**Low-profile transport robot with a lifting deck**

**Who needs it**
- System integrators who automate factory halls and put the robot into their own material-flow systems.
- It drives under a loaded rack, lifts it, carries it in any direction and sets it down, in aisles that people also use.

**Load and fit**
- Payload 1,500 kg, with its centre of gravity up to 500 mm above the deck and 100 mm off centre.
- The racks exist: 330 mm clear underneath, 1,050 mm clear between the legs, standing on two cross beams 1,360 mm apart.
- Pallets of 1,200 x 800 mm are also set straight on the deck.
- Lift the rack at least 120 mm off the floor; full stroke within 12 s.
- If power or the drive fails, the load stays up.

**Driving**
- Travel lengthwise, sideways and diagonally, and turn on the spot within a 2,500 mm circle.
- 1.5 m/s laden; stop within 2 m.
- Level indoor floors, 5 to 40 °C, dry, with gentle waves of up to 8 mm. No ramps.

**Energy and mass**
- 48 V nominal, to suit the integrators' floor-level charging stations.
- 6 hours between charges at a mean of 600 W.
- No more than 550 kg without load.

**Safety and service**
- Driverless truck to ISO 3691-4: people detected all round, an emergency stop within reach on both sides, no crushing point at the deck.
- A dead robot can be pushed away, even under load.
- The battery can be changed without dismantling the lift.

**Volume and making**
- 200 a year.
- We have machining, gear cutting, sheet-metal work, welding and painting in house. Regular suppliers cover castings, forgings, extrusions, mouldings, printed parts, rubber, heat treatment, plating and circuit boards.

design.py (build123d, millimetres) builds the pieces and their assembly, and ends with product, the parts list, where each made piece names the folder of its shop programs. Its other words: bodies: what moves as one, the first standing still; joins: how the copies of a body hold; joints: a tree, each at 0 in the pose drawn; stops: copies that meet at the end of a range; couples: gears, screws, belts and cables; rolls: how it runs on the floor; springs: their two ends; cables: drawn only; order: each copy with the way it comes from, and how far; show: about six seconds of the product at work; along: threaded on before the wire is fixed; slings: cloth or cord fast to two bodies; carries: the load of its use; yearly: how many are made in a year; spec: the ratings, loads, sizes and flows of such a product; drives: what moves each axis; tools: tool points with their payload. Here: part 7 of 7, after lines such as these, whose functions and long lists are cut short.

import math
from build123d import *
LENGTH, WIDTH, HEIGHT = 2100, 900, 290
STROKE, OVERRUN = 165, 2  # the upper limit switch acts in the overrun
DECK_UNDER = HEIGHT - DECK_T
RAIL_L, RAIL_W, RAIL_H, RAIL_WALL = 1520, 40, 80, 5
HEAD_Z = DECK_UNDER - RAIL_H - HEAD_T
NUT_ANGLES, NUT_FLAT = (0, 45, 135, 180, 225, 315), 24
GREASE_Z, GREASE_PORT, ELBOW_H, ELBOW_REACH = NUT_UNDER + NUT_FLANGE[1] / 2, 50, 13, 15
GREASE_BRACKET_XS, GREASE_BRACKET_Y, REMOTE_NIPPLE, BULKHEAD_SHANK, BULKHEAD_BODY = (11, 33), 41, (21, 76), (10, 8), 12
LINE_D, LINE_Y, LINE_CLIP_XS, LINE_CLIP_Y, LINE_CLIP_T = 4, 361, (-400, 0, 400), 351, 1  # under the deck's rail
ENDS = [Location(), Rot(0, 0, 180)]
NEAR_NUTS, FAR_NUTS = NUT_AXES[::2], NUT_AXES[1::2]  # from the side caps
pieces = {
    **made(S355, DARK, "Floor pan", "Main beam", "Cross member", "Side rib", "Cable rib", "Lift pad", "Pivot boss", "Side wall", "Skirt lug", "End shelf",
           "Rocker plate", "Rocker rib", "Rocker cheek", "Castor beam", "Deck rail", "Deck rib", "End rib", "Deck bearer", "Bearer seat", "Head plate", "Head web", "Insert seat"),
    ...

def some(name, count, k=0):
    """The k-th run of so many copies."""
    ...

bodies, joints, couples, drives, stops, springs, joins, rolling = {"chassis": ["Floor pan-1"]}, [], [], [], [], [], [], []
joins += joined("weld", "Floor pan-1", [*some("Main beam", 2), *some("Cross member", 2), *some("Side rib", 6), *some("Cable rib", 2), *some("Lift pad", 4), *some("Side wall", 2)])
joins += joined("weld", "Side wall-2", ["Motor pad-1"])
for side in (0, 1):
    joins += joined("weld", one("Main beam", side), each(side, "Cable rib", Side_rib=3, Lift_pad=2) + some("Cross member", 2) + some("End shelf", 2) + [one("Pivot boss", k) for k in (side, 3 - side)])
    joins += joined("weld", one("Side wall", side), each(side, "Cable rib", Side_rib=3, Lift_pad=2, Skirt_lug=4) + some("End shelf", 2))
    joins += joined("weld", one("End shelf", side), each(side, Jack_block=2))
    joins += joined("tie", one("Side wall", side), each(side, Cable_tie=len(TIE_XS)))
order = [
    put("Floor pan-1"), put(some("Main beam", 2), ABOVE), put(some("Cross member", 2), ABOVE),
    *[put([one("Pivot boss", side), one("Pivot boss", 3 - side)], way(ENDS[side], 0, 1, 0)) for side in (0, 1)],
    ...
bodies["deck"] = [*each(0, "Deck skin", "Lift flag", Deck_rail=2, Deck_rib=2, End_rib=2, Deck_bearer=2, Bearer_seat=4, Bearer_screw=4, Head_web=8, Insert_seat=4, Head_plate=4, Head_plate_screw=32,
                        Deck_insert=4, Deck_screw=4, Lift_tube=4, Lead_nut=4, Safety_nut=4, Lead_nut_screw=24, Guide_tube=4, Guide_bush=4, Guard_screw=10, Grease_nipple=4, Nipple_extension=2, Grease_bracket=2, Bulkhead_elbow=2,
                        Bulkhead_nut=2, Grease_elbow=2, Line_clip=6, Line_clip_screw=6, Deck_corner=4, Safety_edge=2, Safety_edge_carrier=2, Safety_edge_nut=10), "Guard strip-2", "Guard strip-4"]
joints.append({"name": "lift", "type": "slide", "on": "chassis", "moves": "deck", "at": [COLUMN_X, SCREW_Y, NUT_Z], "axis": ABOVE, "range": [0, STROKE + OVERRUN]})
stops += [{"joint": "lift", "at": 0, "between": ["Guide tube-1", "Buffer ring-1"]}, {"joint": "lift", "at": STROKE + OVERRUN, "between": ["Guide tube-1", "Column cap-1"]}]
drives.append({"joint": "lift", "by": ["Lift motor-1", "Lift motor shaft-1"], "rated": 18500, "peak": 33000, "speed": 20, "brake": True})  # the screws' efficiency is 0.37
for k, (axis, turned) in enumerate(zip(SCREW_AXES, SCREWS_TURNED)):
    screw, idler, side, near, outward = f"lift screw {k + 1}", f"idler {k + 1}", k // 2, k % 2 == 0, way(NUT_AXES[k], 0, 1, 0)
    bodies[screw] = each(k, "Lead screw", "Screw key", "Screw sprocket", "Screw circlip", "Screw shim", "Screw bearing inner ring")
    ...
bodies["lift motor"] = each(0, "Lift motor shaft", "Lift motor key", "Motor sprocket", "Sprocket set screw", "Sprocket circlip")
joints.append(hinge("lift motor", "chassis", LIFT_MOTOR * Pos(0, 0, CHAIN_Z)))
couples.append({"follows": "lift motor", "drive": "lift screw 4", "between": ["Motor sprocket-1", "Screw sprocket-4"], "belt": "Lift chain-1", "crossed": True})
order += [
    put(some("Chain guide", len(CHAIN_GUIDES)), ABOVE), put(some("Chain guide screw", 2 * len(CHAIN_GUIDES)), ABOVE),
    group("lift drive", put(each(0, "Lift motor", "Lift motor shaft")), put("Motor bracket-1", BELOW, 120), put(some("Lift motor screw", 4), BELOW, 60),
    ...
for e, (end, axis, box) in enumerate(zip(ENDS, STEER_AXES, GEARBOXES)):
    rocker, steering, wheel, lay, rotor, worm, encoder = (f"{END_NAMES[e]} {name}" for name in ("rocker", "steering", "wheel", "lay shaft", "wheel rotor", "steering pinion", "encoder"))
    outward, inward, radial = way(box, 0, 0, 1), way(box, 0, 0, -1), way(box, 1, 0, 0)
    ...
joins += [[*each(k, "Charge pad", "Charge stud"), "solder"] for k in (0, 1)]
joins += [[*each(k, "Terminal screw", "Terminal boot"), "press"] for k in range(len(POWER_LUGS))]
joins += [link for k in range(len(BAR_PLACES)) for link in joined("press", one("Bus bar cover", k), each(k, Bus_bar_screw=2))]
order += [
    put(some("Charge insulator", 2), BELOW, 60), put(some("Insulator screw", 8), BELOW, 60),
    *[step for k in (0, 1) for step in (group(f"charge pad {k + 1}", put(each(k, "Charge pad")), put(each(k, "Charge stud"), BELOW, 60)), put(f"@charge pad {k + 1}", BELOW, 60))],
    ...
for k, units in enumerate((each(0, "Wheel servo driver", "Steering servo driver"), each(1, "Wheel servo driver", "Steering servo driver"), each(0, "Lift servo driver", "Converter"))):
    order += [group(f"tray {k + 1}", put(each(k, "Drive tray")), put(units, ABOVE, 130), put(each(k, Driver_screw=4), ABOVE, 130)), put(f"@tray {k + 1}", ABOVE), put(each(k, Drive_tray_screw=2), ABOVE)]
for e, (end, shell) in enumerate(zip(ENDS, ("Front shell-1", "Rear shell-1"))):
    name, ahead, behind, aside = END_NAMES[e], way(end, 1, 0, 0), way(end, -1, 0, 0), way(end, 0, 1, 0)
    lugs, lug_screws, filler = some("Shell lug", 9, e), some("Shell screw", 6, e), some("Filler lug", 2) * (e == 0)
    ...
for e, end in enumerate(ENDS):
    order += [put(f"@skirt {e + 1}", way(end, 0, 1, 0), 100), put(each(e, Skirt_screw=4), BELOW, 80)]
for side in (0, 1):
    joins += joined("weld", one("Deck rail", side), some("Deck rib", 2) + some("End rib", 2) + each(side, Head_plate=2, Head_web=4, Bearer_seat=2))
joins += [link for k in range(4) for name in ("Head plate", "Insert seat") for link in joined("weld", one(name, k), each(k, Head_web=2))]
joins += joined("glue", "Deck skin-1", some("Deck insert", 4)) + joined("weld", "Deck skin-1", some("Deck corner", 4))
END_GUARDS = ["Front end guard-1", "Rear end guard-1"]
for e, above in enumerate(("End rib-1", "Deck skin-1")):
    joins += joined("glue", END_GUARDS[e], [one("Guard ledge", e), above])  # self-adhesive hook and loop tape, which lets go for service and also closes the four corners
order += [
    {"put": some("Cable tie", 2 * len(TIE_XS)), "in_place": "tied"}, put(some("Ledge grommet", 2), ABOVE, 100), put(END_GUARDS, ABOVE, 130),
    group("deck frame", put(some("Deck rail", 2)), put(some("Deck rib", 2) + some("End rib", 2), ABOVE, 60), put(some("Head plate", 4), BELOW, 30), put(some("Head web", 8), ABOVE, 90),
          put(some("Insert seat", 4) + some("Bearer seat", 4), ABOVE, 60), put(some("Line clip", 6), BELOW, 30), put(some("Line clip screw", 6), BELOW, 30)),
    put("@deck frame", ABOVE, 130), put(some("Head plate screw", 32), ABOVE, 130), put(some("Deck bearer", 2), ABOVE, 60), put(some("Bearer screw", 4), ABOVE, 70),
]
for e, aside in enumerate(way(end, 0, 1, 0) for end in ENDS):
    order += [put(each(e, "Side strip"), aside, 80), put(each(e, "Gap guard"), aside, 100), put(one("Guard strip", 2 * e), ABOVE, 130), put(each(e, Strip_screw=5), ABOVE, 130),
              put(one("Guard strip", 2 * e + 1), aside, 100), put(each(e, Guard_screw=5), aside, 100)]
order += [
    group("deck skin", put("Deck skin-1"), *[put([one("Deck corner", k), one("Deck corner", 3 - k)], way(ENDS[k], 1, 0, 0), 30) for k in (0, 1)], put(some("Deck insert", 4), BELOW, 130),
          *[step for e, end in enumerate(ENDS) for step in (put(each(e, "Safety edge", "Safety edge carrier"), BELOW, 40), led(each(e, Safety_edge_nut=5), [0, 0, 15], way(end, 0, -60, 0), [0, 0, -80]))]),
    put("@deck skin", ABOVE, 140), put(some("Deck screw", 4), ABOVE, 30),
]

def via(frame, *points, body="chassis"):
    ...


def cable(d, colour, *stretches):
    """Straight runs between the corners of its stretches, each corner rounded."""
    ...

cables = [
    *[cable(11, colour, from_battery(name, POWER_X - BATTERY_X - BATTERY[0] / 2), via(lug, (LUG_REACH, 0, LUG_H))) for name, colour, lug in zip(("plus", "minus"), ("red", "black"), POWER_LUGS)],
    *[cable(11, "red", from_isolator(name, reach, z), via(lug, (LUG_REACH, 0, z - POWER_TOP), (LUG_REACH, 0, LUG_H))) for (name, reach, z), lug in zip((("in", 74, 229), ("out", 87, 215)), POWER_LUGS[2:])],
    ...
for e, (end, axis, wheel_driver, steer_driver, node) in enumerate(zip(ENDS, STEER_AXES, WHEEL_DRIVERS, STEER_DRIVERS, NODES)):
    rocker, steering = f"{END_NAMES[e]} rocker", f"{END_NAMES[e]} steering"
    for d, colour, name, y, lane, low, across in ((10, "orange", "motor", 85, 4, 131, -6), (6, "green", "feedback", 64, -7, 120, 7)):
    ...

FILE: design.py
for end, near, far in zip(ENDS, NEAR_NUTS, FAR_NUTS):  # the grease lines, of nylon, ride with the deck
    x, y, z, rail = REMOTE_NIPPLE[0] + ELBOW_REACH, GREASE_BRACKET_Y - BULKHEAD_BODY / 2, HEAD_Z - 6, DECK_UNDER - RAIL_H - LINE_CLIP_T - LINE_D / 2
    line = cable(LINE_D, "white", via(near, (x, y, REMOTE_NIPPLE[1]), (x + 16, y, REMOTE_NIPPLE[1]), (x + 16, y, z), body="deck"),
                 via(end, (570, LINE_Y, z), (530, LINE_Y, rail), (-530, LINE_Y, rail), (-570, LINE_Y, z), body="deck"),
                 via(far, *[(0, NUT_FLAT + ELBOW_H, level) for level in (z, GREASE_Z + ELBOW_REACH)], body="deck"))
    cables.append({**line, "finish": "white plastic"})

product = {
    "name": "Low-profile autonomous transport robot with lifting deck",
    "yearly": 200,
    "pieces": pieces,
    "bodies": bodies,
    "joins": joins,
    "joints": joints,
    "stops": stops,
    "couples": couples,
    "springs": springs,
    "slings": [[guard, "chassis", "deck"] for guard in some("Gap guard", 2) + END_GUARDS],
    "drives": drives,
    "rolls": {"along": [1, 0, 0], "wheels": rolling},
    "tools": [{"on": "Deck skin-1", "at": [0, 0, HEIGHT], "payload_kg": 1500}],
    "carries": [{"on": ["Deck skin-1"], "newtons": 14715}],
    "cables": cables,
    "order": order,
    "show": [
        {"move": {"roll": 700}, "seconds": 1.3},
        {"move": {"lift": STROKE}, "seconds": 1.4},
        {"move": {"front steering": 90, "rear steering": 90, **{f"castor {c + 1}": 90 for c in range(4)}}, "seconds": 0.8},
        {"move": {"front steering": 0, "rear steering": 0, **{f"castor {c + 1}": 0 for c in range(4)}}, "seconds": 0.8},
        {"move": {"roll": 0}, "seconds": 1.3},
        {"move": {"lift": 0}, "seconds": 1.2},
    ],
    "spec": {"size": [LENGTH, WIDTH, HEIGHT], "grams": 450000, "volts": 48, "watts": 600, "run_hours": 6},
}
